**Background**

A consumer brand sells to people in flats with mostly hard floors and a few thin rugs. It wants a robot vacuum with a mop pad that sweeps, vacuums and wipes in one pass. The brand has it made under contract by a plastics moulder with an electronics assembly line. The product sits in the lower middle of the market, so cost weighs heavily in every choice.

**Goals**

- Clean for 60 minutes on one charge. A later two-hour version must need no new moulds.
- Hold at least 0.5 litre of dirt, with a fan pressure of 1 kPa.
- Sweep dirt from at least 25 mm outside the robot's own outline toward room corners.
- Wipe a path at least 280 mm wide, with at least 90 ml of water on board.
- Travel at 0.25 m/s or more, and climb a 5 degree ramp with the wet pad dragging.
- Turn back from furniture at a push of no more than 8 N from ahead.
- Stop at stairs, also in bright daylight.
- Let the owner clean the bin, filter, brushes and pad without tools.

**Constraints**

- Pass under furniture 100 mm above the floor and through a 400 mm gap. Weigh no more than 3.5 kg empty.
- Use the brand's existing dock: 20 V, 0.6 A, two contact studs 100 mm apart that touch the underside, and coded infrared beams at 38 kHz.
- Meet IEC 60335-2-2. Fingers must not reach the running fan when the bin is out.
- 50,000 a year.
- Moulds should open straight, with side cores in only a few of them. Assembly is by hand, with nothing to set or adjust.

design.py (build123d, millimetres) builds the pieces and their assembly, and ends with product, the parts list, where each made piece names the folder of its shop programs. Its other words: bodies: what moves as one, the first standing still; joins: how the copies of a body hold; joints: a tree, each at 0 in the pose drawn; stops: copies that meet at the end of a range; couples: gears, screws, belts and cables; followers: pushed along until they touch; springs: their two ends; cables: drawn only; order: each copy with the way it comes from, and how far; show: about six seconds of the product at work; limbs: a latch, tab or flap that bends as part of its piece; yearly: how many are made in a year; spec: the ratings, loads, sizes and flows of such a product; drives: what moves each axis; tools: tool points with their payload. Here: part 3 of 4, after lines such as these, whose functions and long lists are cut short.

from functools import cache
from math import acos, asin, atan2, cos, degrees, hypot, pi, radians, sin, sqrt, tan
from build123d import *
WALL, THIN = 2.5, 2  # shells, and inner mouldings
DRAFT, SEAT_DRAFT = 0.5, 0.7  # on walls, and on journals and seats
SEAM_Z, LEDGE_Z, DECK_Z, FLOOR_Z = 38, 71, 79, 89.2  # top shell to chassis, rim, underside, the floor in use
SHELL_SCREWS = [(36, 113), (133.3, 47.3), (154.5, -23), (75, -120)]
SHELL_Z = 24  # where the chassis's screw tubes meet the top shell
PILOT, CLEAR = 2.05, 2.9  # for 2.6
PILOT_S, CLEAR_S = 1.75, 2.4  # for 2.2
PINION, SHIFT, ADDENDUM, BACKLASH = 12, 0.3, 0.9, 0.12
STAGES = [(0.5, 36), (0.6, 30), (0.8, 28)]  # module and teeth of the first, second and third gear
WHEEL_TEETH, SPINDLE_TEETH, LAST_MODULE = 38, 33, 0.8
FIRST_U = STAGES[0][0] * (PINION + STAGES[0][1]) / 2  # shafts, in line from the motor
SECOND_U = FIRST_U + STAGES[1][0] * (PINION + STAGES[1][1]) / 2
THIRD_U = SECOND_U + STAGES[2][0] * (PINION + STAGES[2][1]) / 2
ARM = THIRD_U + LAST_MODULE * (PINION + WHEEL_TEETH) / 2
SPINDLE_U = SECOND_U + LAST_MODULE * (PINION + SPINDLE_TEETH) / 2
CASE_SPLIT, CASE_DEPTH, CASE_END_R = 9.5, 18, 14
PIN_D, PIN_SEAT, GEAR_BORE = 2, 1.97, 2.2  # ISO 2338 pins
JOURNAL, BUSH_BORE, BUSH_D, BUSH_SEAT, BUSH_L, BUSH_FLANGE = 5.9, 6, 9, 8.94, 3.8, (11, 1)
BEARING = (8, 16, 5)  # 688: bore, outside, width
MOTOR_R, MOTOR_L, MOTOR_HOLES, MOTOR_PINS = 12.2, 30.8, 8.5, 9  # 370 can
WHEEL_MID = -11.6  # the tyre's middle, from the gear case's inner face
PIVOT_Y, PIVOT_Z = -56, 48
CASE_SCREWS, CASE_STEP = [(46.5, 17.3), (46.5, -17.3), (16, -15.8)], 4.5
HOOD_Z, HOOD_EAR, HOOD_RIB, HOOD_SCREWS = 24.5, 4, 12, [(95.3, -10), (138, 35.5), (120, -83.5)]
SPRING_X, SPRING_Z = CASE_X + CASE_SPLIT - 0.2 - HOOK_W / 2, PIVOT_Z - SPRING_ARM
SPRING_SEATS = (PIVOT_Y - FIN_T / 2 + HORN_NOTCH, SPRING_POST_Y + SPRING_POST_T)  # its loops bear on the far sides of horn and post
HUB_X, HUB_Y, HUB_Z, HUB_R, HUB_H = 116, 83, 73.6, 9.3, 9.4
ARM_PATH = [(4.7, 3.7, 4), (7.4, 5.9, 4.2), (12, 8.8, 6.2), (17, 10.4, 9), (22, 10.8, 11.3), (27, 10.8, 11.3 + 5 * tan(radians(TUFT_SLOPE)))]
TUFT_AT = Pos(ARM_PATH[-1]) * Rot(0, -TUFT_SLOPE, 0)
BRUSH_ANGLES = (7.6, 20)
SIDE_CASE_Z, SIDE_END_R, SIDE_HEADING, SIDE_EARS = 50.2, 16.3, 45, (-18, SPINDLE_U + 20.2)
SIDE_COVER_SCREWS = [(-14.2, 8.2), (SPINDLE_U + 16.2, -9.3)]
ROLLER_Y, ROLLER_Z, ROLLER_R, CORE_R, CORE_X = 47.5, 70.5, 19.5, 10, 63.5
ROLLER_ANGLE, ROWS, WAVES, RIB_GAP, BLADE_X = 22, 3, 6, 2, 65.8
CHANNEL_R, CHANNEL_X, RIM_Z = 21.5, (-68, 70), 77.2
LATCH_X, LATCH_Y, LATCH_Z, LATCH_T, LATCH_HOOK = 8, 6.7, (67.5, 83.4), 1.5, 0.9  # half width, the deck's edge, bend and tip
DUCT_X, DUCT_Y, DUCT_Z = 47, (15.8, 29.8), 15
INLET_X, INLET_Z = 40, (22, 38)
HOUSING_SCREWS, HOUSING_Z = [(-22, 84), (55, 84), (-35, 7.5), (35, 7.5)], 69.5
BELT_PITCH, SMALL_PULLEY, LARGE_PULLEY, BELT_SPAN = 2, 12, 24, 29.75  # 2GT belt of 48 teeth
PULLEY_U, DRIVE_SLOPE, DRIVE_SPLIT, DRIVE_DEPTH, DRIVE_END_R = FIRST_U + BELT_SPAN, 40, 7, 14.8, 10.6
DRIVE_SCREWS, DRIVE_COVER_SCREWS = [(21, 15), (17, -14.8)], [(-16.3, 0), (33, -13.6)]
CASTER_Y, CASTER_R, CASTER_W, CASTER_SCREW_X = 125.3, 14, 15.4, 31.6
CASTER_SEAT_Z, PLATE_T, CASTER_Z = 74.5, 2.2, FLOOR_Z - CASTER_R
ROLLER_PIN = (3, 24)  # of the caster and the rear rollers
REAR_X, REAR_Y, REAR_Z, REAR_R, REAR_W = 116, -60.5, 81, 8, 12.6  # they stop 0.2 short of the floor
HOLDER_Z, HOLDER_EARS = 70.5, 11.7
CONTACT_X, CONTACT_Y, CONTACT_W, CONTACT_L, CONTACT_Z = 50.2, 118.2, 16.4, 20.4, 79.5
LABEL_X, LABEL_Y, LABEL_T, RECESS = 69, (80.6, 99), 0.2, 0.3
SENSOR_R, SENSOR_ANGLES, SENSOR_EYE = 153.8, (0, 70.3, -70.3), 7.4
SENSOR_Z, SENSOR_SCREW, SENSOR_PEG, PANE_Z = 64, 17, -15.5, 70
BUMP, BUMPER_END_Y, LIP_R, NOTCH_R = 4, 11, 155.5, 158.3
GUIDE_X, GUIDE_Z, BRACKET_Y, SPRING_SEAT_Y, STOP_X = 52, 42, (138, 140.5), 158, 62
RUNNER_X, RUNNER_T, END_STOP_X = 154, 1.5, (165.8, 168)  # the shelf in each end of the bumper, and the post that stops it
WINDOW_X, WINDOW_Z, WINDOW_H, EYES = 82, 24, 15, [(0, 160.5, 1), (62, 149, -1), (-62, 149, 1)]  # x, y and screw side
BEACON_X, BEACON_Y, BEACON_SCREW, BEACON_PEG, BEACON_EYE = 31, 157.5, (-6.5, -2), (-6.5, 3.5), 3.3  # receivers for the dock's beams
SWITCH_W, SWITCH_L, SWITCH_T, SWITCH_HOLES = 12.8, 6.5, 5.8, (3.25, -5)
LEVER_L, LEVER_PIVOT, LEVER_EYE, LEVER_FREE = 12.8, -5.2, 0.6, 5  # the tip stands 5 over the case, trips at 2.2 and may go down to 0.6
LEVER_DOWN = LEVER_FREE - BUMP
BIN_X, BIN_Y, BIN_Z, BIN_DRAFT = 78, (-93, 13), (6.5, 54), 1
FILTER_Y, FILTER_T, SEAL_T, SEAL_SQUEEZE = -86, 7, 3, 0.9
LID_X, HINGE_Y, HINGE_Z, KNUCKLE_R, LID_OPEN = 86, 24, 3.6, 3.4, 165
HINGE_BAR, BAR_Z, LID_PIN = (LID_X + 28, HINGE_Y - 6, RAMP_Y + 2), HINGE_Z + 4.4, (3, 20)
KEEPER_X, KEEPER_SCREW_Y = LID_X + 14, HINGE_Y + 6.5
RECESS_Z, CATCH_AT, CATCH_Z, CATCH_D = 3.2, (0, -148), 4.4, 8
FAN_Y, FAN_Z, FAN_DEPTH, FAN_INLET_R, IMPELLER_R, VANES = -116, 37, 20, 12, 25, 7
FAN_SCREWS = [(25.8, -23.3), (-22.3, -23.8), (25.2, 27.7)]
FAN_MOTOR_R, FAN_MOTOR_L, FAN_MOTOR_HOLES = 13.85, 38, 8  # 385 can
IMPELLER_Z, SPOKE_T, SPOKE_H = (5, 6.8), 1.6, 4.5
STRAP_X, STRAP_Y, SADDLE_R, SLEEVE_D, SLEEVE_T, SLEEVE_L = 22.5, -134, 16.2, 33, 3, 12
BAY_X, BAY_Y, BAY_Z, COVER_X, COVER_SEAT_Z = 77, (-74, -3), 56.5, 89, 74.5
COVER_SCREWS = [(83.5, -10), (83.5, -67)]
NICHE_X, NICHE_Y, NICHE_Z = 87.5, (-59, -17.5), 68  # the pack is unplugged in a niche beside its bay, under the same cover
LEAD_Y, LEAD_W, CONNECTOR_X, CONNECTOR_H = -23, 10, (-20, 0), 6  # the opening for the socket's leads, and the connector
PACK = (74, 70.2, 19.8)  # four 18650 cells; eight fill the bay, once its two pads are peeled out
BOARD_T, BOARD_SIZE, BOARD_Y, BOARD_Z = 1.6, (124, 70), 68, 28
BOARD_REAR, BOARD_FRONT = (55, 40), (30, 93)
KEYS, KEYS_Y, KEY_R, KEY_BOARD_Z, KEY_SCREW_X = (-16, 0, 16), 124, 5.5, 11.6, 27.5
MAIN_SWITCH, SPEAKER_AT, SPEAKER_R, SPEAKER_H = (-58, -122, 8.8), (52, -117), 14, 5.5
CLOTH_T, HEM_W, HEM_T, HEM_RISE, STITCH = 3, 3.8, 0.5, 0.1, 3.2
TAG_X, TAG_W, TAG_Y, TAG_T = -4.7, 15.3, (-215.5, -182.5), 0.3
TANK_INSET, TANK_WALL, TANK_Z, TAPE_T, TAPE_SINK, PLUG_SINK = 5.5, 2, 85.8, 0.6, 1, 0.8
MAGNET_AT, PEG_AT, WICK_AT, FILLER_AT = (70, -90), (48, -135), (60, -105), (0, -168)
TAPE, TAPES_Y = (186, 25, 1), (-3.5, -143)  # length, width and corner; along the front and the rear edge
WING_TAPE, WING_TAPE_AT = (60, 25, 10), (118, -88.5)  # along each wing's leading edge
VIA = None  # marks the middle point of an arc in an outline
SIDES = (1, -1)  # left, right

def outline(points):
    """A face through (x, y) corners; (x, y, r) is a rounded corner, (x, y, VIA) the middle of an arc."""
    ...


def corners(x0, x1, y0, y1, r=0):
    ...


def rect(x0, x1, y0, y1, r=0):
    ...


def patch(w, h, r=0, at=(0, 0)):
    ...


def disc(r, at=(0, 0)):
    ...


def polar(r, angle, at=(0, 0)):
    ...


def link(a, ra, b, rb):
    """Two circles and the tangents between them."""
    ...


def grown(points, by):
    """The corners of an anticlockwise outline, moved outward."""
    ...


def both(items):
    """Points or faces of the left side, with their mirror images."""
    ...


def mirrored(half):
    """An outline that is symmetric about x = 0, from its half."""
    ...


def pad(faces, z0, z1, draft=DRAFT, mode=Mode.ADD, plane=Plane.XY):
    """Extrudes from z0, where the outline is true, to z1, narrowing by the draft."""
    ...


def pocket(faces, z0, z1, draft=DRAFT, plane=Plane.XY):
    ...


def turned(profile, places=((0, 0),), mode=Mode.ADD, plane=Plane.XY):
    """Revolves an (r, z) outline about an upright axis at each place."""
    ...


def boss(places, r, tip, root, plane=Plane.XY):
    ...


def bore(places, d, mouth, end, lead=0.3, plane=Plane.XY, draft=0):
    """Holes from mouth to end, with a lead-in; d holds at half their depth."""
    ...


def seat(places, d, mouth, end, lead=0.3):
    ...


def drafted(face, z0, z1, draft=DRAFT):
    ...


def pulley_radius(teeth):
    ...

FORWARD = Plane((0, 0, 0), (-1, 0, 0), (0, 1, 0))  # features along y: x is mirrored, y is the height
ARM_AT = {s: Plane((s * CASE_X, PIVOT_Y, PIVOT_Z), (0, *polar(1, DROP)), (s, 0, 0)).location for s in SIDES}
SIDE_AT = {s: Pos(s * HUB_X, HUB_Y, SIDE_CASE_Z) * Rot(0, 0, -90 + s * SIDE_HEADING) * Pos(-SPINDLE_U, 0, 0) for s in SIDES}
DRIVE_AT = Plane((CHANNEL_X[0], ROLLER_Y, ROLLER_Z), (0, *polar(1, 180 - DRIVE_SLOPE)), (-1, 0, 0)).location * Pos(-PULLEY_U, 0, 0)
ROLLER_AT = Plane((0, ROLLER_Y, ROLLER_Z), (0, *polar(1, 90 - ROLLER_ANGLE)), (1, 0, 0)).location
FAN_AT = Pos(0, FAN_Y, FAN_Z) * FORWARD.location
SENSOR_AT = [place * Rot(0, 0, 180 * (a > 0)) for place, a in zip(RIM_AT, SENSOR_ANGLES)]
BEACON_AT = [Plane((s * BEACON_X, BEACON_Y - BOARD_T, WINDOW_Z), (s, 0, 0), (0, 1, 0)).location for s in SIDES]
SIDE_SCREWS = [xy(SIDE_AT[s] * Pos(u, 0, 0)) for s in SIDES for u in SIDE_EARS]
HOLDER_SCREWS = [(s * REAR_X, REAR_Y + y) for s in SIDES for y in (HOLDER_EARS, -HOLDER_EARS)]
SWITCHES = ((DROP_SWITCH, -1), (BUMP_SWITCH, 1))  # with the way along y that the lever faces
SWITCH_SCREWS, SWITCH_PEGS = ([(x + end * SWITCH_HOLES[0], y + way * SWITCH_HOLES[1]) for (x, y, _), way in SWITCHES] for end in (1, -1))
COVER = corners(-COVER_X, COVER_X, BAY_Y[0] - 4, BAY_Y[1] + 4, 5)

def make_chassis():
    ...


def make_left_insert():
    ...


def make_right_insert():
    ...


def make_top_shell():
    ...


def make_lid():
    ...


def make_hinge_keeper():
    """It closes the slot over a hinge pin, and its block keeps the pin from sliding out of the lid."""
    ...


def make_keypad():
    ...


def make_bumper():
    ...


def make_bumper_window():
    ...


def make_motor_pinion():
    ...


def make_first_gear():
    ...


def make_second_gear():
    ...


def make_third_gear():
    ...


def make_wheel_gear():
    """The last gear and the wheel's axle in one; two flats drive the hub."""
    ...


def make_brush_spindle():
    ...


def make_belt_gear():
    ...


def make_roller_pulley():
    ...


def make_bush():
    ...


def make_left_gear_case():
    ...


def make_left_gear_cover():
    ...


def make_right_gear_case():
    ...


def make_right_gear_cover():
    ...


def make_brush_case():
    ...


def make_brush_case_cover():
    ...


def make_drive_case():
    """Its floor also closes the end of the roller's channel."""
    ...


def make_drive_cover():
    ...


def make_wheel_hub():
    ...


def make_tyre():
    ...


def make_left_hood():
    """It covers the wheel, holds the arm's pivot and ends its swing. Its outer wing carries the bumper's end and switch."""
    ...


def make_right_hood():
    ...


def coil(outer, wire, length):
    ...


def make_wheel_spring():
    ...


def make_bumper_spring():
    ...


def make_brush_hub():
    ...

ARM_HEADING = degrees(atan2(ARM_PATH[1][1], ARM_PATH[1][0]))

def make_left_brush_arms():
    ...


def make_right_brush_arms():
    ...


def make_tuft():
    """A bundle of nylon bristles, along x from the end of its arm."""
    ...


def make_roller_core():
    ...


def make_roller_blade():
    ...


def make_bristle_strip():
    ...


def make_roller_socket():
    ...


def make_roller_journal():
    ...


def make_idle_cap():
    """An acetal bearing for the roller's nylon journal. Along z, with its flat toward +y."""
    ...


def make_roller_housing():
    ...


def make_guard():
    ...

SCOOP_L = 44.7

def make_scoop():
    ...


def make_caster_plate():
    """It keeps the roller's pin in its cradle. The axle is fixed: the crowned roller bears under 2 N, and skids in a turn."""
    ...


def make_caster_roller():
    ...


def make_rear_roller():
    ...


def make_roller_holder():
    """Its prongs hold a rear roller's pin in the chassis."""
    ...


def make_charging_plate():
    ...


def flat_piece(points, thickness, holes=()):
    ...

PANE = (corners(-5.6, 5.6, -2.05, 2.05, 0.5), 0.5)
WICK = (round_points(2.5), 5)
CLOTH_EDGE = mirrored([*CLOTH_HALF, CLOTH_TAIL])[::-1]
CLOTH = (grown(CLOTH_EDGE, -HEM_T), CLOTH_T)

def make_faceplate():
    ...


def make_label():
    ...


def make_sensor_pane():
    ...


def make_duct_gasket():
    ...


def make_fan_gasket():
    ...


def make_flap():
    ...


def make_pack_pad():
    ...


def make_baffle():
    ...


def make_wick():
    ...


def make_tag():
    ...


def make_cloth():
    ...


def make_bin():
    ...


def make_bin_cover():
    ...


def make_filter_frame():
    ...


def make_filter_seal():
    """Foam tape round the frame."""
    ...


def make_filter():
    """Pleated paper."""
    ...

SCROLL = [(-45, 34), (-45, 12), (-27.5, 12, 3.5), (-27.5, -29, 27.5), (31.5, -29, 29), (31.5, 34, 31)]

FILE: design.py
def make_fan_housing():
    with BuildPart() as part:
        pad(outline(grown(SCROLL, THIN)), THIN, FAN_DEPTH, 1)
        pad([disc(3, at) for at in FAN_SCREWS], THIN, FAN_DEPTH, 1)
        pocket(outline(SCROLL), THIN, FAN_DEPTH - THIN, 1)
        pocket(rect(-50, -40, 12.05, 33.95), THIN, FAN_DEPTH - THIN, 1)
        bore([(0, 0)], 2 * FAN_INLET_R, FAN_DEPTH, 0, 0.5)
        spoke = patch(2 * FAN_INLET_R + 1.7, SPOKE_T)  # a grille keeps fingers off the impeller while the bin is out
        pad([spoke, Rot(0, 0, 90) * spoke], FAN_DEPTH - THIN, FAN_DEPTH - THIN + SPOKE_H, 1)
        seat(FAN_SCREWS, PILOT_S, THIN, THIN + 9, 0.2)
    return part.part


def make_fan_cover():
    with BuildPart() as part:
        pad([outline(grown(SCROLL, THIN)), *(disc(3, at) for at in FAN_SCREWS)], 0, THIN, 0)
        pad([disc(0.9, polar(r, a)) for r, a in ((27.9, -90), (30.4, 0), (32.9, 90))], THIN, THIN + 1.5, 0)  # pegs that centre the housing
        pocket([disc(5.05), *(disc(1.35, (0, s * FAN_MOTOR_HOLES)) for s in SIDES), *(disc(CLEAR_S / 2, at) for at in FAN_SCREWS)], 0, THIN, 0)
    return part.part


def make_impeller():
    centre, hollow_r, face_r = (1, -12.8), 15.1, 16.7  # of the backward-curved vanes
    (back, front), tip = IMPELLER_Z, FAN_DEPTH - THIN - 0.7
    plan = lambda inset, half: outline([polar(face_r - inset, 20 - half, centre), (*polar(face_r - inset, 20, centre), VIA), polar(face_r - inset, 20 + half, centre),
                                        polar(hollow_r + inset, 20 + half, centre), (*polar(hollow_r + inset, 20, centre), VIA), polar(hollow_r + inset, 20 - half, centre)])
    vane = loft([Pos(0, 0, front) * plan(0, 38), Pos(0, 0, tip) * plan(0.2, 37)], ruled=True)
    with BuildPart() as part:
        turned([(1.13, back), (IMPELLER_R, back), (IMPELLER_R, front), (5.5, front), (3, 9), (2.6, 13), (1.13, 13)])
        add([Rot(0, 0, 360 * k / VANES) * vane for k in range(VANES)])
    return part.part


def make_fan_sleeve():
    return coil(SLEEVE_D, SLEEVE_T, SLEEVE_L)


def make_fan_strap():
    ears = both((STRAP_X, 0))
    arch = lambda r: Solid.make_cylinder(r, 20, Plane((0, -10, 0), (1, 0, 0), (0, 1, 0)))
    with BuildPart() as part:
        add(arch(SADDLE_R + THIN) & drafted(rect(-30, 30, -4, 4), 0, -30, 1))
        pad(link(ears[0], 4, ears[1], 4.01), 0, -WALL, 1)
        add(arch(SADDLE_R), mode=Mode.SUBTRACT)
        pocket([disc(CLEAR / 2, at) for at in ears], 0, -3, 0)
    return part.part


# ======== Battery cover and boards

def make_battery_cover():
    screws = both(COVER_SCREWS)
    with BuildPart() as part:
        pad(outline(COVER), DECK_Z, DECK_Z - THIN, 0)
        pad([disc(3.85, at) for at in screws], DECK_Z - THIN, COVER_SEAT_Z, 0)
        pad([rect(-BAY_X + 2, BAY_X - 2, y - 0.7, y + 0.7) for y in (BAY_Y[0] + 12, BAY_Y[1] - 12)], DECK_Z - THIN, BAY_Z + PACK[2], 0)
        pocket([disc(2.65, at) for at in screws], DECK_Z, COVER_SEAT_Z + THIN, 0)
        pocket([disc(CLEAR / 2, at) for at in screws], DECK_Z, COVER_SEAT_Z, 0)
    return part.part


# Boards: outline and holes (x, y, d), with the parts on the +z side
MAIN_BOARD = (corners(-BOARD_SIZE[0] / 2, BOARD_SIZE[0] / 2, -BOARD_SIZE[1] / 2, BOARD_SIZE[1] / 2, 3),
              [(x, y - BOARD_Y, 3.2) for x, y in both([BOARD_REAR, BOARD_FRONT])])
KEY_BOARD = (corners(-31.5, 31.5, -12, 22, 2), [(x, 0, 2.7) for x in (KEY_SCREW_X, -KEY_SCREW_X)])
SENSOR_BOARD = (corners(SENSOR_PEG - 2.2, SENSOR_SCREW + 3.5, -4, 4, 1), [(SENSOR_SCREW, 0, 2.4), (SENSOR_PEG, 0, 1.7)])
BEACON_BOARD = (corners(-9.5, 9.5, -5.5, 5.5, 1), [(*BEACON_SCREW, 2.4), (*BEACON_PEG, 1.7)])
ENCODER_BOARD = (corners(-12, 12, -10, 21, 3), [(0, 0, 7), (MOTOR_PINS, 0, 1.7), (-MOTOR_PINS, 0, 1.7)])


def bare_board(edge, holes):
    with BuildPart() as part:
        pad(outline(edge), 0, BOARD_T, 0)
        pocket([disc(d / 2, (x, y)) for x, y, d in holes], 0, BOARD_T, 0)
    return part.part


def make_main_board():
    return bare_board(*MAIN_BOARD)


def make_key_board():
    return bare_board(*KEY_BOARD)


def make_sensor_board():
    return bare_board(*SENSOR_BOARD)


def make_beacon_board():
    return bare_board(*BEACON_BOARD)


def make_encoder_board():
    return bare_board(*ENCODER_BOARD)


# ======== Mop: a flat tank, hook-and-loop tape and the cloth.
# The wheels stay on their stops: the cloth lies 0.2 within the floor's plane, which is less than the tyres flatten,
# and the robot's tail leans on it with about 4 N.

TANK = grown(CLOTH_EDGE, -TANK_INSET)
NOTCHED_TANK = TANK + mirrored([(LATCH_X + 9, TANK[0][1], 4), (LATCH_X + 3, LATCH_Y - 1.7, 4)])  # round the guard's latch
TAPE_Z, PLUG_SEAT_Z = TANK_Z - TAPE_SINK, TANK_Z - PLUG_SINK
CLOTH_Z = TAPE_Z + 2 * TAPE_T


def make_tank():
    rim = TANK_Z - TANK_WALL
    with BuildPart() as part:
        pad(outline(NOTCHED_TANK), rim, DECK_Z, 2)
        pocket(outline(grown(NOTCHED_TANK, -TANK_WALL - 0.2)), rim, DECK_Z + TANK_WALL, 2)
        baffles = [rect(x - 0.7, x + 0.7, y0, y1) for x, y0, y1 in ((28, -150, -4), (70, -72, -4), (108, -132, -86))]
        pad(both(baffles), DECK_Z + 1, rim, 1)
        boss(both(MAGNET_AT), 6.5, rim, DECK_Z + 1)
        bore(both(MAGNET_AT), 10.1, DECK_Z, DECK_Z + 3)
        turned([(0, DECK_Z - 3), (1.9, DECK_Z - 3), (2.45, DECK_Z - 2.2), (2.5, DECK_Z), (0, DECK_Z)], both(PEG_AT))
        pocket(disc(5, FILLER_AT), DECK_Z, rim, 0)
    return part.part


def make_tank_base():
    rim = TANK_Z - TANK_WALL
    with BuildPart() as part:
        pad(outline(grown(NOTCHED_TANK, -TANK_WALL - 0.35)), rim, rim - 1, 0)
        pocket(outline(grown(NOTCHED_TANK, -TANK_WALL - 1.55)), rim, rim - 1, 0)
        pad(outline(TANK), rim, TANK_Z, 0)
        tapes = [(TAPE, (0, y)) for y in TAPES_Y] + [(WING_TAPE, at) for at in both(WING_TAPE_AT)]
        pocket([patch(length + 0.6, width + 0.6, r + 0.3, at) for (length, width, r), at in tapes], TANK_Z, TAPE_Z, 0)
        pocket([disc(5.8, at) for at in both(WICK_AT)], TANK_Z, PLUG_SEAT_Z, 0)
        pocket([*(disc(4, at) for at in both(WICK_AT)), disc(0.5, (WICK_AT[0] - 20, WICK_AT[1]))], rim, TANK_Z, 0)  # wicks, and the air hole
    return part.part


def make_wick_plug():
    with BuildPart() as part:
        turned([(2.4, PLUG_SINK), (5.5, PLUG_SINK), (5.5, 0), (4.25, 0), (4.25, -2.6), (3.6, -3.2), (2.4, -3.2)])
        pocket([patch(12, 1.6), patch(1.6, 12)], -3.2, PLUG_SINK - TANK_WALL, 0)  # the last of the water runs in here
    return part.part


def make_filler_cap():
    with BuildPart() as part:
        turned([(0, -1.5), (7.5, -1.5, 0.6), (7.5, 0), (5.3, 0), (5.3, 2.4), (4.6, 3.2), (3.2, 3.2), (3, 0), (0, 0)])
        pad(rect(0, 15, -3, 3, 2), 0, -1.2, 0)
    return part.part


def make_tape(length, width, r):
    return flat_piece(corners(-length / 2, length / 2, -width / 2, width / 2, r), TAPE_T)


def make_hem():
    """Overlock stitching round the cloth's edge."""
    inner = outline(grown(CLOTH_EDGE, -HEM_W)).outer_wire()
    count = round(inner.length / STITCH)
    stitches = []
    for k in range(count):
        for step, inward in ((0, 0), (0.5, 1.1)):
            at, way = inner @ ((k + step) / count), inner % ((k + step) / count)
            stitches.append((at.X + way.Y * inward, at.Y - way.X * inward))
    with BuildPart() as part:
        pad(outline(CLOTH_EDGE), -0.2, CLOTH_T + HEM_RISE, 0)
        pocket(outline(CLOTH[0]), -0.2, CLOTH_T, 0)
        pocket(outline(stitches), CLOTH_T, CLOTH_T + HEM_RISE, 0)
    return part.part


# ======== Bought parts

def screw(d, length, head, height, machine=False):
    """Pan head with a cross recess; thread-forming, or ISO 7045."""
    tip = [(0.38 * d, -length), (d / 2, 0.12 * d - length)] if machine else [(0.1 * d, -length), (d / 2, 0.8 * d - length)]
    with BuildPart() as part:
        turned([(0, -length), *tip, (d / 2, 0), (head / 2, 0), (head / 2, 0.5 * height), (0.33 * head, height), (0, height)])
        pocket([patch(0.55 * head, 0.13 * head), patch(0.13 * head, 0.55 * head)], height, 0.4 * height, 0)
    return part.part


def make_screw(d, length):
    return screw(d, length, *{2: (3.8, 1.66), 2.2: (4.2, 1.83), 2.6: (4.9, 2.16)}[d])


def make_machine_screw(d, length):
    return screw(d, length, *{2.5: (5, 2.1), 3: (5.6, 2.4)}[d], machine=True)


def make_pin(d, length):
    with BuildPart() as part:
        turned([(0, 0), (0.4 * d, 0), (d / 2, 0.1 * d), (d / 2, length - 0.1 * d), (0.4 * d, length), (0, length)])
    return part.part


def make_ring(bore_d, outer, height):
    return coil(outer, (outer - bore_d) / 2, height)


def make_magnet(d, height):
    with BuildPart() as part:
        turned([(0, 0), (d / 2 - 0.15, 0), (d / 2, 0.2), (d / 2, height - 0.2), (d / 2 - 0.15, height), (0, height)])
    return part.part


def make_motor(r=MOTOR_R, length=MOTOR_L, nose=3.2, holes=MOTOR_HOLES, thread=3, shaft=2):
    """A brushed motor's can, behind z = 0."""
    with BuildPart() as part:
        turned([(0, 1.7), (nose, 1.7), (nose, 0), (r, 0, 0.8), (r, -length, 0.8), (3.2, -length), (3.2, -length - 1.7), (0, -length - 1.7)])
        pad([disc(0.8, at) for at in both((MOTOR_PINS, 0))], -length, -length - 3, 0)
        pocket(disc(shaft / 2 + 0.03), 2, -length - 2, 0)
        pocket([disc(thread / 2, (0, s * holes)) for s in SIDES], 0, -3.5, 0)
    return part.part


def make_rotor(d, tail, nose):
    with BuildPart() as part:
        turned([(0, tail), (d / 2, tail), (d / 2, nose - 0.2), (d / 2 - 0.2, nose), (0, nose)])
    return part.part

def make_belt():
    small, large = pulley_radius(SMALL_PULLEY), pulley_radius(LARGE_PULLEY)
    with BuildPart() as part:
        pad(link((FIRST_U, 0), small + 0.65, (PULLEY_U, 0), large + 0.65), 6.3, 10.3, 0)
        pocket(link((FIRST_U, 0), small, (PULLEY_U, 0), large), 6.3, 10.3, 0)
    return part.part


def make_microswitch():
    """About z = 0; its lever lies over the face y = 0."""
    with BuildPart() as part:
        pad(rect(-SWITCH_W / 2, SWITCH_W / 2, -SWITCH_L, 0), -SWITCH_T / 2, SWITCH_T / 2, 0)
        pad([patch(0.9, 3.5, 0, (x, -SWITCH_L - 1.7)) for x in (-5, 0, 5)], -0.3, 0.3, 0)
        pocket([disc(1.05, at) for at in both(SWITCH_HOLES)], -SWITCH_T / 2, SWITCH_T / 2, 0)
        pocket(disc(LEVER_EYE + 0.03, (LEVER_PIVOT, 0)), -1.55, 1.55, 0)
    return part.part


def make_switch_lever():
    with BuildPart() as part:
        pad([disc(LEVER_EYE), rect(0, LEVER_L, LEVER_EYE - 0.3, LEVER_EYE)], -1.5, 1.5, 0)
    return part.part


def lever_angle(height):
    """At which the lever's tip stands so far over the case."""
    return degrees(asin(height / hypot(LEVER_L, LEVER_EYE)) - atan2(LEVER_EYE, LEVER_L))


def make_main_switch():
    with BuildPart() as part:
        pad(patch(21, 15), 0, 2, 0)
        pad(patch(19, 12.7), 0, -11, 0)
        pad([patch(0.8, 4.8, 0, (x, 0)) for x in (-3.5, 3.5)], -11, -17.1, 0)
        pad(outline([(-7.8, 2), (8.3, 2), (8.3, 5.09), (-7.8, 2.1)]), -5, 5, 0, plane=Plane.XZ)
    return part.part


def make_speaker():
    with BuildPart() as part:
        turned([(0, 1.2), (SPEAKER_R - 2, 0), (SPEAKER_R, 0), (SPEAKER_R, 2), (8, 3), (8, SPEAKER_H), (0, SPEAKER_H)])
        pad([patch(2, 2, 0, (x, 10.5)) for x in (-2.5, 2.5)], 2, 3.5, 0)
    return part.part


def make_battery_socket():
    with BuildPart() as part:
        pad(rect(CONNECTOR_X[0] + 5, CONNECTOR_X[1], -5, 5, 0.5), 0, CONNECTOR_H, 0)
        pocket(rect(CONNECTOR_X[0], CONNECTOR_X[0] + 12, -4.2, 4.2), 0.8, CONNECTOR_H - 0.8, 0)
    return part.part


def make_battery_plug():
    with BuildPart() as part:
        pad(rect(CONNECTOR_X[0], CONNECTOR_X[0] + 12, -4.15, 4.15), 0.85, CONNECTOR_H - 0.85, 0)
        pad(rect(CONNECTOR_X[0] + 1, CONNECTOR_X[0] + 3, -2, 2), CONNECTOR_H - 0.85, CONNECTOR_H + 1.2, 0)  # latch
        pad(rect(CONNECTOR_X[0] + 1, CONNECTOR_X[0] + 9, -2, 2), CONNECTOR_H + 0.2, CONNECTOR_H + 1.2, 0)
    return part.part


def make_battery():
    with BuildPart() as part:
        pad(patch(PACK[0], PACK[2], 8, (0, PACK[2] / 2)), -PACK[1] / 2, PACK[1] / 2, 0, plane=Plane.XZ)
    return part.part


# ======== Places

FLIP = Rot(180, 0, 0)
ALONG_X = Plane.YZ.location
TRAIN_U = (FIRST_U, SECOND_U, THIRD_U)
BRUSH_AT = {s: Pos(s * HUB_X, HUB_Y, HUB_Z) * Rot(0, 0, angle) for s, angle in zip(SIDES, BRUSH_ANGLES)}
EYE_AT = [Plane((x, y - BOARD_T, WINDOW_Z), (side, 0, 0), (0, 1, 0)).location for x, y, side in EYES]
SENSOR_BOARD_AT = [place * Pos(0, 0, SENSOR_Z - BOARD_T) for place in SENSOR_AT] + EYE_AT
ENCODER_AT = {s: ARM_AT[s] * Pos(0, 0, -MOTOR_L) * (FLIP if s > 0 else Rot(0, 180, 0)) for s in SIDES}
SWITCH_AT = [Plane((s * x, y, z), (s, 0, 0), (0, 0, s * way)).location for (x, y, z), way in SWITCHES for s in SIDES]
LEVER_AT = [place * Pos(LEVER_PIVOT, 0, 0) * Rot(0, 0, lever_angle(height)) for place, height in zip(SWITCH_AT, (LEVER_DOWN, LEVER_DOWN, LEVER_FREE, LEVER_FREE))]
MOTOR_AT = [*ARM_AT.values(), *SIDE_AT.values(), DRIVE_AT]
CONNECTOR_AT = Pos((BAY_X + NICHE_X) / 2, LEAD_Y - LEAD_W / 2, NICHE_Z) * Rot(0, 0, 90)
CAP_AT = Pos(0, ROLLER_Y, ROLLER_Z) * ALONG_X
CASTER_AT = Pos(0, CASTER_Y, CASTER_Z) * ALONG_X
REAR_AT = [Pos(x, y, REAR_Z) * ALONG_X for x, y in both((REAR_X, REAR_Y))]

WHEEL_RATIOS = [-WHEEL_TEETH / PINION, *(-teeth / PINION for _, teeth in STAGES[::-1])]  # from the wheel back to the motor: 55 to 1
BRUSH_RATIOS = [-SPINDLE_TEETH / PINION, *WHEEL_RATIOS[2:]]  # 21 to 1


def brush_train(s):
    """Places of a side brush's spindle, second gear, first gear and pinion, in mesh."""
    turn = BRUSH_ANGLES[s < 0] + s * ARM_HEADING + 90 - s * SIDE_HEADING
    places = []
    for u, ratio in zip((SPINDLE_U, SECOND_U, FIRST_U, 0), (1, *BRUSH_RATIOS)):
        turn *= ratio
        places.append(SIDE_AT[s] * Pos(u, 0, 0) * Rot(0, 0, turn))
    return places


def leaning(y, z, angle):
    """On a drafted wall that passes through (y, z) and faces backward."""
    return Pos(0, y + z * tan(radians(angle)), 0) * Rot(angle, 0, 0) * Plane.XZ.location


FLAP_AT, FLAP_ROOT = leaning(BIN_Y[1] - THIN, BIN_Z[0], BIN_DRAFT), INLET_Z[0] - 3

# Sockets on the main board: x, y and pins
SOCKETS = {"left wheel": (57, 67.5, 6), "right wheel": (-57, 67.5, 6), "left brush": (57, 79.3, 2), "right brush": (-57, 79.3, 2),
           "left floor": (57, 89, 4), "right floor": (-57, 89, 4), "left contact": (54, 98, 2), "right contact": (-54, 98, 2),
           "left beacon": (43, 98, 3), "right beacon": (-43, 98, 3), "left bump": (46, 89, 2), "right bump": (-46, 89, 2),
           "left eye": (17.5, 98, 4), "front eye": (6, 98, 4), "front floor": (-6, 98, 4), "right eye": (-17.5, 98, 4),
           "roller": (-19, 88, 2), "keys": (0, 88, 6), "fan": (33, 38, 2), "speaker": (22, 38, 2), "battery": (47, 52, 3), "switch": (-47, 52, 2)}
SOCKET_H, HEAVY = 6, ("fan", "roller", "left brush", "right brush")  # 3 A sockets of 2.5 mm pitch, which no signal plug fits; the other upright ones are of 2 mm
POWER, POWER_PITCH, POWER_L, POWER_H = ("battery", "switch"), 3.96, 10, 4.5  # 10 A sockets, which lie flat and face outward

if __name__ == "__main__":
    first_gear, second_gear, third_gear, wheel_gear = make_first_gear(), make_second_gear(), make_third_gear(), make_wheel_gear()
    motor_pinion, brush_spindle, bush, wheel_hub, tyre = make_motor_pinion(), make_brush_spindle(), make_bush(), make_wheel_hub(), make_tyre()
    brush_case, brush_case_cover, brush_hub, tuft = make_brush_case(), make_brush_case_cover(), make_brush_hub(), make_tuft()
    roller_blade, bristle_strip, scoop = make_roller_blade(), make_bristle_strip(), make_scoop()
    rear_roller, roller_holder, charging_plate, sensor_pane = make_rear_roller(), make_roller_holder(), make_charging_plate(), make_sensor_pane()
    sensor_board, encoder_board, pack_pad, wick, wick_plug = make_sensor_board(), make_encoder_board(), make_pack_pad(), make_wick(), make_wick_plug()
    wheel_spring, bumper_spring, tape, magnet = make_wheel_spring(), make_bumper_spring(), make_tape(*TAPE), make_magnet(10, 3)
    motor, wheel_rotor, rotor = make_motor(), make_rotor(2, -37, 6.6), make_rotor(2, -MOTOR_L, 6.6)
    microswitch, switch_lever, encoder_magnet = make_microswitch(), make_switch_lever(), make_ring(1.98, 14, 2.5)
    outer_ring, inner_ring, washer = make_ring(11, *BEARING[1:]), make_ring(BEARING[0], 10.6, BEARING[2]), make_ring(3.2, 9, 0.8)
    baffle, beacon_board, wing_tape, lid_pin, hinge_keeper = make_baffle(), make_beacon_board(), make_tape(*WING_TAPE), make_pin(*LID_PIN), make_hinge_keeper()
    gear_pin, roller_pin, motor_screw, fan_motor_screw = make_pin(PIN_D, 16), make_pin(*ROLLER_PIN), make_machine_screw(3, 5), make_machine_screw(2.5, 5)
    screw_8, screw_10, screw_12, screw_19, screw_22 = (make_screw(2.6, length) for length in (8, 10, 12, 19, 22))
    small_6, small_8, small_9 = (make_screw(2.2, length) for length in (6.5, 8, 9.5))
    switch_screw = make_screw(2, 10)
    axles = [place * Pos(ARM, 0, 0) for place in ARM_AT.values()]
    bearings = [place * Pos(0, 0, 1.5 - BEARING[2]) for place in axles]
    trains = [brush_train(s) for s in SIDES]
    here = Location()

    assembly = Compound(children=[
        here * make_chassis(),  # Chassis-1
        here * make_top_shell(),  # Top shell-1
        here * make_left_insert(),  # Left insert-1
        here * make_right_insert(),  # Right insert-1
        *[Pos(x, y, SHELL_Z + THIN) * screw_12 for x, y in both(SHELL_SCREWS)],  # Shell screw
        here * make_faceplate(),  # Faceplate-1
        here * make_lid(),  # Lid-1
        *[Pos(*CATCH_AT, z) * make_magnet(CATCH_D, 2) for z in (CATCH_Z, CATCH_Z - 2)],  # Catch magnet
        *[Pos(s * (LID_X + 0.5) - LID_PIN[1] / 2, HINGE_Y, HINGE_Z) * ALONG_X * lid_pin for s in SIDES],  # Lid pin
        *[Pos(s * KEEPER_X, HINGE_Y, 0) * hinge_keeper for s in SIDES],  # Hinge keeper
        *[Pos(s * KEEPER_X, KEEPER_SCREW_Y, BAR_Z + THIN) * small_6 for s in SIDES],  # Keeper screw
        Pos(0, KEYS_Y, 0) * make_keypad(),  # Keypad-1
        Pos(0, KEYS_Y, KEY_BOARD_Z + BOARD_T) * Rot(0, 180, 0) * make_key_board(),  # Key board-1
        *[Pos(s * KEY_SCREW_X, KEYS_Y, KEY_BOARD_Z + BOARD_T) * small_6 for s in SIDES],  # Key board screw
        Pos(*MAIN_SWITCH) * FLIP * make_main_switch(),  # Main switch-1
        Pos(*SPEAKER_AT, RECESS_Z + WALL) * make_speaker(),  # Speaker-1
        here * make_bumper(),  # Bumper-1
        here * make_bumper_window(),  # Bumper window-1
        *[Pos(s * GUIDE_X, BRACKET_Y[1], GUIDE_Z) * FORWARD.location * bumper_spring for s in SIDES],  # Bumper spring
        *[Pos(s * GUIDE_X, BRACKET_Y[0], GUIDE_Z) * Plane.XZ.location * washer for s in SIDES],  # Bumper washer
        *[Pos(s * GUIDE_X, BRACKET_Y[0] - 0.8, GUIDE_Z) * Plane.XZ.location * screw_8 for s in SIDES],  # Bumper screw
        *[place * microswitch for place in SWITCH_AT],  # Microswitch
        *[place * switch_lever for place in LEVER_AT],  # Switch lever
        *[Pos(s * x, y, at[2] - SWITCH_T / 2) * FLIP * switch_screw for (x, y), (at, _) in zip(SWITCH_SCREWS, SWITCHES) for s in SIDES],  # Switch screw
        ARM_AT[1] * make_left_gear_case(),  # Left gear case-1
        ARM_AT[1] * make_left_gear_cover(),  # Left gear cover-1
        ARM_AT[-1] * make_right_gear_case(),  # Right gear case-1
        ARM_AT[-1] * make_right_gear_cover(),  # Right gear cover-1
        *[ARM_AT[s] * Pos(u, s * v, CASE_SPLIT + WALL) * small_9 for s in SIDES for u, v in CASE_SCREWS],  # Case screw
        *[place * motor for place in ARM_AT.values()],  # Wheel motor
        *[place * wheel_rotor for place in ARM_AT.values()],  # Wheel rotor
        *[place * motor for place in SIDE_AT.values()],  # Brush motor
        *[place * rotor for place in SIDE_AT.values()],  # Brush rotor
        DRIVE_AT * motor,  # Roller motor-1
        DRIVE_AT * rotor,  # Roller rotor-1
        *[place * Pos(0, s * MOTOR_HOLES, THIN) * motor_screw for place in MOTOR_AT for s in SIDES],  # Motor screw
        *[place * motor_pinion for place in (*ARM_AT.values(), *(train[3] for train in trains), DRIVE_AT)],  # Motor pinion
        *[place * first_gear for place in (*(arm * Pos(FIRST_U, 0, 0) for arm in ARM_AT.values()), *(train[2] for train in trains))],  # First gear
        *[place * second_gear for place in (*(arm * Pos(SECOND_U, 0, 0) for arm in ARM_AT.values()), *(train[1] for train in trains))],  # Second gear
        *[place * Pos(THIRD_U, 0, 0) * third_gear for place in ARM_AT.values()],  # Third gear
        *[place * Pos(u, 0, 1) * gear_pin for at, shafts in ((ARM_AT, TRAIN_U), (SIDE_AT, TRAIN_U[:2])) for place in at.values() for u in shafts],  # Gear pin
        *[place * wheel_gear for place in axles],  # Wheel gear
        *[place * outer_ring for place in bearings],  # Bearing outer ring
        *[place * inner_ring for place in bearings],  # Bearing inner ring
        *[place * Pos(0, 0, 13) * bush for place in axles],  # Bush
        *[place * Pos(SPINDLE_U, 0, 0) * end * bush for place in SIDE_AT.values() for end in (Pos(0, 0, 5) * FLIP, Pos(0, 0, CASE_DEPTH - THIN))],  # Bush
        *[DRIVE_AT * Pos(PULLEY_U, 0, 0) * end * bush for end in (Pos(0, 0, BUSH_L) * FLIP, Pos(0, 0, DRIVE_DEPTH - THIN))],  # Bush
        *[place * wheel_hub for place in axles],  # Wheel hub
        *[place * Pos(0, 0, WHEEL_MID) * tyre for place in axles],  # Tyre
        *[place * Pos(0, 0, -15) * FLIP * screw_10 for place in axles],  # Wheel screw
        *[place * encoder_board for place in ENCODER_AT.values()],  # Encoder board
        *[place * Pos(0, 0, -37) * encoder_magnet for place in ARM_AT.values()],  # Encoder magnet
        here * make_left_hood(),  # Left hood-1
        here * make_right_hood(),  # Right hood-1
        *[Pos(x, y, PIVOT_Z - HOOD_EAR) * FLIP * screw_12 for x, y in both(HOOD_SCREWS)],  # Hood screw
        *[Pos(s * SPRING_X, SPRING_SEATS[0], SPRING_Z) * FORWARD.location * wheel_spring for s in SIDES],  # Wheel spring
        *[place * brush_case for place in SIDE_AT.values()],  # Brush case
        *[place * brush_case_cover for place in SIDE_AT.values()],  # Brush case cover
        *[Pos(x, y, SIDE_CASE_Z) * FLIP * screw_19 for x, y in SIDE_SCREWS],  # Brush case screw
        *[place * Pos(u, v, CASE_SPLIT + THIN) * small_6 for place in SIDE_AT.values() for u, v in SIDE_COVER_SCREWS],  # Gearbox screw
        *[DRIVE_AT * Pos(u, v, DRIVE_SPLIT + THIN) * small_6 for u, v in DRIVE_COVER_SCREWS],  # Gearbox screw
        *[train[0] * brush_spindle for train in trains],  # Brush spindle
        *[BRUSH_AT[s] * Rot(0, 0, s * ARM_HEADING) * brush_hub for s in SIDES],  # Brush hub
        BRUSH_AT[1] * make_left_brush_arms(),  # Left brush arms-1
        BRUSH_AT[-1] * make_right_brush_arms(),  # Right brush arms-1
        *[BRUSH_AT[s] * Rot(0, 0, a) * Pos(0, (s - 1) * ARM_PATH[-1][1], 0) * TUFT_AT * tuft for s in SIDES for a in (0, 180)],  # Tuft
        here * make_roller_housing(),  # Roller housing-1
        *[Pos(x, y, HOUSING_Z - WALL) * FLIP * screw_8 for x, y in HOUSING_SCREWS],  # Housing screw
        DRIVE_AT * make_drive_case(),  # Drive case-1
        DRIVE_AT * make_drive_cover(),  # Drive cover-1
        *[DRIVE_AT * Pos(u, v, DRIVE_DEPTH) * screw_22 for u, v in DRIVE_SCREWS],  # Drive screw
        DRIVE_AT * Pos(FIRST_U, 0, 1) * gear_pin,  # Belt gear pin-1
        DRIVE_AT * Pos(FIRST_U, 0, 0) * make_belt_gear(),  # Belt gear-1
        DRIVE_AT * make_belt(),  # Belt-1
        DRIVE_AT * Pos(PULLEY_U, 0, 0) * Rot(0, 0, 60 + ROLLER_ANGLE - DRIVE_SLOPE) * make_roller_pulley(),  # Roller pulley-1
        ROLLER_AT * make_roller_core(),  # Roller core-1
        *[ROLLER_AT * Rot(0, 0, 360 * k / ROWS) * roller_blade for k in range(ROWS)],  # Roller blade
        *[ROLLER_AT * Rot(0, 0, 360 * (k + 0.5) / ROWS) * bristle_strip for k in range(ROWS)],  # Bristle strip
        ROLLER_AT * Pos(0, 0, -CORE_X) * FLIP * make_roller_socket(),  # Roller socket-1
        ROLLER_AT * Pos(0, 0, CORE_X) * make_roller_journal(),  # Roller journal-1
        CAP_AT * make_idle_cap(),  # Idle cap-1
        here * make_guard(),  # Guard-1
        *[Pos(k * (SCOOP_L + 0.2), 0, 0) * scoop for k in (-1, 0, 1)],  # Scoop
        here * make_caster_plate(),  # Caster plate-1
        *[Pos(s * CASTER_SCREW_X, CASTER_Y, DECK_Z - 2.3) * screw_8 for s in SIDES],  # Caster screw
        CASTER_AT * make_caster_roller(),  # Caster roller-1
        CASTER_AT * Pos(0, 0, -ROLLER_PIN[1] / 2) * roller_pin,  # Caster pin-1
        *[place * rear_roller for place in REAR_AT],  # Rear roller
        *[place * Pos(0, 0, -ROLLER_PIN[1] / 2) * roller_pin for place in REAR_AT],  # Rear pin
        *[Pos(s * REAR_X, REAR_Y, 0) * roller_holder for s in SIDES],  # Roller holder
        *[Pos(x, y, HOLDER_Z - THIN) * FLIP * small_8 for x, y in HOLDER_SCREWS],  # Holder screw
        *[Pos(s * CONTACT_X, CONTACT_Y, CONTACT_Z) * charging_plate for s in SIDES],  # Charging plate
        Pos(0, 0, DECK_Z - RECESS) * make_label(),  # Label-1
        *[place * Pos(s * SENSOR_EYE, 0, PANE_Z - 0.4 - PANE[1]) * sensor_pane for place in SENSOR_AT for s in SIDES],  # Sensor pane
        *[place * sensor_board for place in SENSOR_BOARD_AT],  # Sensor board
        *[place * Pos(SENSOR_SCREW, 0, 0) * FLIP * small_6 for place in SENSOR_BOARD_AT],  # Sensor screw
        *[place * Pos(2, 0, BOARD_T) * Rot(0, -90, 0) * baffle for place in EYE_AT],  # Baffle
        *[place * beacon_board for place in BEACON_AT],  # Beacon board
        *[place * Pos(*BEACON_SCREW, 0) * FLIP * small_6 for place in BEACON_AT],  # Sensor screw
        *[place * Pos(BEACON_EYE - 3.1, 0, BOARD_T) * Rot(0, -90, 0) * baffle for place in BEACON_AT],  # Baffle
        Pos(0, BOARD_Y, BOARD_Z) * Rot(0, 180, 0) * make_main_board(),  # Main board-1
        *[Pos(x, y, BOARD_Z - BOARD_T) * FLIP * screw_8 for x, y in both([BOARD_REAR, BOARD_FRONT])],  # Board screw
        FAN_AT * make_fan_housing(),  # Fan housing-1
        FAN_AT * make_fan_cover(),  # Fan cover-1
        *[FAN_AT * Pos(x, y, 0) * FLIP * small_9 for x, y in FAN_SCREWS],  # Fan screw
        FAN_AT * make_motor(FAN_MOTOR_R, FAN_MOTOR_L, 5, FAN_MOTOR_HOLES, 2.5, 2.3),  # Fan motor-1
        FAN_AT * make_rotor(2.3, -FAN_MOTOR_L, 12.8),  # Fan rotor-1
        *[FAN_AT * Pos(0, s * FAN_MOTOR_HOLES, THIN) * fan_motor_screw for s in SIDES],  # Fan motor screw
        FAN_AT * make_impeller(),  # Impeller-1
        FAN_AT * Pos(0, 0, FAN_DEPTH) * make_fan_gasket(),  # Fan gasket-1
        FAN_AT * Pos(0, 0, STRAP_Y - FAN_Y - SLEEVE_L / 2) * make_fan_sleeve(),  # Fan sleeve-1
        Pos(0, STRAP_Y, FAN_Z) * make_fan_strap(),  # Fan strap-1
        *[Pos(s * STRAP_X, STRAP_Y, FAN_Z - WALL) * FLIP * screw_10 for s in SIDES],  # Strap screw
        leaning(DUCT_Y[0], RIM_Z - THIN, DRAFT) * make_duct_gasket(),  # Duct gasket-1
        here * make_bin(),  # Bin-1
        here * make_bin_cover(),  # Bin cover-1
        FLAP_AT * make_flap(),  # Flap-1
        Pos(0, FILTER_Y, 0) * FORWARD.location * make_filter_frame(),  # Filter frame-1
        Pos(0, FILTER_Y, 0) * FORWARD.location * make_filter(),  # Filter-1
        Pos(0, FILTER_Y, 0) * FORWARD.location * make_filter_seal(),  # Filter seal-1
        Pos(0, sum(BAY_Y) / 2, BAY_Z) * make_battery(),  # Battery-1
        *[Pos(s * (PACK[0] / 2 + 18), BAY_Y[0] + 22, BAY_Z) * pack_pad for s in SIDES],  # Pack pad
        CONNECTOR_AT * make_battery_socket(),  # Battery socket-1
        CONNECTOR_AT * make_battery_plug(),  # Battery plug-1
        here * make_battery_cover(),  # Battery cover-1
        *[Pos(x, y, COVER_SEAT_Z + THIN) * screw_8 for x, y in both(COVER_SCREWS)],  # Cover screw
        *[Pos(x, y, z) * magnet for z in (DECK_Z - 3, DECK_Z) for x, y in both(MAGNET_AT)],  # Magnet
        here * make_tank(),  # Tank-1
        here * make_tank_base(),  # Tank base-1
        Pos(*FILLER_AT, DECK_Z) * make_filler_cap(),  # Filler cap-1
        *[Pos(x, y, PLUG_SEAT_Z) * wick_plug for x, y in both(WICK_AT)],  # Wick plug
        *[Pos(x, y, CLOTH_Z - WICK[1]) * wick for x, y in both(WICK_AT)],  # Wick
        *[Pos(0, y, TAPE_Z) * tape for y in TAPES_Y],  # Hook tape
        *[Pos(0, y, TAPE_Z + TAPE_T) * tape for y in TAPES_Y],  # Loop tape
        *[Pos(x, y, TAPE_Z) * wing_tape for x, y in both(WING_TAPE_AT)],  # Wing hook tape
        *[Pos(x, y, TAPE_Z + TAPE_T) * wing_tape for x, y in both(WING_TAPE_AT)],  # Wing loop tape
        Pos(0, 0, CLOTH_Z) * make_cloth(),  # Cloth-1
        Pos(0, 0, CLOTH_Z) * make_hem(),  # Hem-1
        Pos(0, 0, CLOTH_Z - 0.2 - TAG_T) * make_tag(),  # Tag-1
    ])


# ======== The product

GREY, BLACK, GLOSS, LIME, WHITE = "#444447 plastic", "#1c1c1e plastic", "#121214 plastic", "#d9e274 plastic", "#ecebe4 plastic"
POM = "acetal (POM)"
MADE = {
    ("ABS", GREY): ["Chassis", "Caster plate", "Battery cover"],
    ("ABS", "#37373a plastic"): ["Bumper", "Left insert", "Right insert"],
    ("ABS", GLOSS): ["Top shell", "Left gear case", "Left gear cover", "Right gear case", "Right gear cover", "Wheel hub", "Brush hub"],
    ("ABS", BLACK): ["Left hood", "Right hood", "Brush case", "Brush case cover", "Drive case", "Drive cover", "Roller housing", "Fan housing",
                     "Fan cover", "Fan strap", "Filter frame", "Tank", "Tank base", "Hinge keeper"],
    ("ABS", "#38383c plastic"): ["Roller core"],
    ("ABS", LIME): ["Guard"],
    ("ABS", "clear"): ["Bin", "Bin cover"],
    ("PC", GLOSS): ["Lid"],
    ("PC", "#170c0e plastic"): ["Bumper window", "Sensor pane", "Faceplate"],
    (POM, WHITE): ["First gear", "Third gear", "Brush spindle", "Roller pulley", "Belt gear"],
    (POM, LIME): ["Idle cap"],
    (POM, GLOSS): ["Caster roller", "Rear roller", "Roller holder"],
    ("PA6", "#e2d9b8 plastic"): ["Second gear", "Wheel gear"],
    ("PA6", GLOSS): ["Roller socket", "Roller journal"],
    ("PA6-GF30", BLACK): ["Impeller"],
    ("TPE", "#242424 rubber"): ["Left brush arms", "Right brush arms"],
    ("rubber NR", "#3b3a38 rubber"): ["Tyre", "Roller blade", "Fan sleeve"],
    ("rubber EPDM", "#2b2b29 rubber"): ["Scoop", "Flap"],
    ("silicone", "#9a9ca0 rubber"): ["Keypad", "Filler cap", "Wick plug"],
    ("foam", "#303030 foam"): ["Duct gasket", "Fan gasket", "Pack pad", "Baffle"],
    ("felt", "white felt"): ["Wick"],
    ("fabric", "#a3a5e6 fabric"): ["Cloth"],
    ("fabric", "#c5d06a fabric"): ["Tag"],
    ("PET", "#262422 plastic"): ["Label"],
    ("brass C260", "nickel"): ["Charging plate"],
    ("sintered bronze", "bronze"): ["Bush"],
    ("brass C360", "brass"): ["Motor pinion"],
    ("spring steel", "steel"): ["Wheel spring", "Bumper spring"],
    ("FR4", "green"): ["Main board", "Key board", "Sensor board", "Beacon board", "Encoder board"],
}
STANDARD = {
    "TAPPING 2.6x8": ["Bumper screw", "Housing screw", "Caster screw", "Board screw", "Cover screw"],
    "TAPPING 2.6x10": ["Wheel screw", "Strap screw"],
    "TAPPING 2.6x12": ["Shell screw", "Hood screw"], "TAPPING 2.6x19": ["Brush case screw"], "TAPPING 2.6x22": ["Drive screw"],
    "TAPPING 2.2x6.5": ["Key board screw", "Keeper screw", "Gearbox screw", "Sensor screw"], "TAPPING 2.2x8": ["Holder screw"],
    "TAPPING 2.2x9.5": ["Case screw", "Fan screw"], "TAPPING 2x10": ["Switch screw"],
    "ISO7045 M3x5": ["Motor screw"], "ISO7045 M2.5x5": ["Fan motor screw"],  # with a locking patch on the thread
    "ISO2338 2x16": ["Gear pin", "Belt gear pin"], "ISO2338 3x20": ["Lid pin"], "ISO2338 3x24": ["Rear pin", "Caster pin"],
    "MAGNET 10x3": ["Magnet"], "MAGNET 8x2": ["Catch magnet"], "SWITCH rocker": ["Main switch"],
    "BEARING 688": ["Bearing outer ring", "Bearing inner ring"],
}


def motor_unit(name, rating, grams, holes=MOTOR_HOLES, thread=(3, 0.5)):
    tapped = [{"male": False, "d": thread[0], "pitch": thread[1], "from": [0, s * holes, 0], "to": [0, s * holes, -3.5]} for s in SIDES]
    return {f"{name} motor": {"bought": rating, "finish": "zinc steel", "material": "steel", "grams": grams[0], "threads": tapped},
            f"{name} rotor": {"bought": rating, "finish": "steel", "material": "steel", "grams": grams[1]}}


def unit(bought, finish, material, grams, **more):
    return {"bought": bought, "finish": finish, "material": material, "grams": grams, **more}


pieces = {name: {"folder": name.lower().replace(" ", "_"), "material": material, "finish": finish}
          for (material, finish), names in MADE.items() for name in names}
pieces |= {name: {"bought": size} for size, names in STANDARD.items() for name in names}
pieces |= motor_unit("Wheel", "DC motor RK-370 12 V 3 W, 4200 rpm at 6.5 mNm, knurled shaft with tail", (52, 1.1))
pieces |= motor_unit("Brush", "DC motor RF-370 12 V 0.7 W, 3300 rpm at 2 mNm, knurled shaft", (50, 0.9))
pieces |= motor_unit("Roller", "DC motor RK-370 12 V 6 W, 7400 rpm at 8 mNm, knurled shaft", (52, 0.9))
pieces |= motor_unit("Fan", "DC motor RS-385 12 V 8 W, 13000 rpm at 6 mNm, knurled shaft", (78, 1.6), FAN_MOTOR_HOLES, (2.5, 0.45))
pieces |= {
    "Bumper washer": unit("washer ISO 7093 M3, 3.2 x 9 x 0.8", "zinc steel", "steel", 0.35),
    "Microswitch": unit("microswitch D2F-01FL with hinge lever, 30 V 0.1 A, 0.25 N", BLACK, "PBT-GF30", 0.5),
    "Switch lever": unit("microswitch D2F-01FL with hinge lever, 30 V 0.1 A, 0.25 N", "steel", "steel", 0.1),
    **dict.fromkeys(("Battery socket", "Battery plug"), unit("latching wire-to-wire connector, 3 poles, 7 A, on an adhesive base", WHITE, "PA6", 0.6)),
    "Battery": unit("LiFePO4 battery pack 12.8 V 1400 mAh, 4 x 18650, with protection, balancer and thermistor", "#2f6fc0 plastic", "cells", 185),
    "Speaker": unit("speaker 28 mm, 32 ohm 0.5 W", "zinc steel", "steel", 7),
    "Belt": unit("timing belt 2GT-96, 4 wide", "black rubber", "rubber", 0.5),
    "Encoder magnet": unit("plastic-bonded encoder magnet 14 x 2.5, 8 poles, push fit on a 2 mm shaft", "dark grey", "ferrite", 1.5),
    "Tuft": unit("nylon bristle bundle 41 long", "#1b1b1b plastic", "PA6", 0.3, flexible=True),
    "Bristle strip": unit("nylon strip brush 127 long, T foot", "#24467c plastic", "PA6", 3, flexible=True),
    "Filter": unit("pleated filter paper 142 x 31 x 5.5", "white paper", "card", 3),
    "Filter seal": unit("self-adhesive foam tape 6 x 3", "#303030 foam", "foam", 0.5),
    "Hook tape": unit("hook-and-loop tape 25 x 186", "black fabric", "fabric", 1.6),
    "Loop tape": unit("hook-and-loop tape 25 x 186", "white fabric", "fabric", 1.4),
    "Wing hook tape": unit("hook-and-loop tape 25 x 60", "black fabric", "fabric", 0.5),
    "Wing loop tape": unit("hook-and-loop tape 25 x 60", "white fabric", "fabric", 0.4),
    "Hem": unit("polyester overlock thread", "#7b4ea3 fabric", "fabric", 3),
}
pieces["Caster screw"]["finish"] = "blackened steel"
pieces["Charging plate"]["set"] = True


def copies(name, *numbers):
    return [f"{name}-{k}" for k in numbers]


def point(place, x=0, y=0, z=0):
    return [round(v, 3) for v in (place * Pos(x, y, z)).position]


def toward(place, way=1):
    return [round(way * v, 4) for v in Plane(place).z_dir]


def put(names, way=None, travel=30, **more):
    step = {"put": [names] if isinstance(names, str) else names, **more}
    return step | {"from": way, "travel": travel} if way else step


def hinge(name, on, at, axis, **more):
    return {"name": name, "type": "hinge", "on": on, "moves": name, "at": at, "axis": axis, **more}


def geared(names, meshes, ratios):
    return [{"follows": follower, "drive": driver, "ratio": ratio, "between": mesh}
            for driver, follower, mesh, ratio in zip(names, names[1:], meshes, ratios)]


X, Y, Z = [1, 0, 0], [0, 1, 0], [0, 0, 1]
INSIDE, BACK = [0, 0, -1], [0, -1, 0]
LEVER_SWING = lever_angle(LEVER_FREE) - lever_angle(LEVER_DOWN)
YAW_SLIDE = BUMP * GUIDE_X / (GUIDE_X + END_STOP_X[1])  # how far the bumper's middle goes back when it swings about one pin
YAW = degrees(YAW_SLIDE / GUIDE_X)
bodies, joins, joints, stops, couples, followers, springs, drives, groups = {"frame": ["Chassis-1"]}, [], [], [], [], [], [], [], []
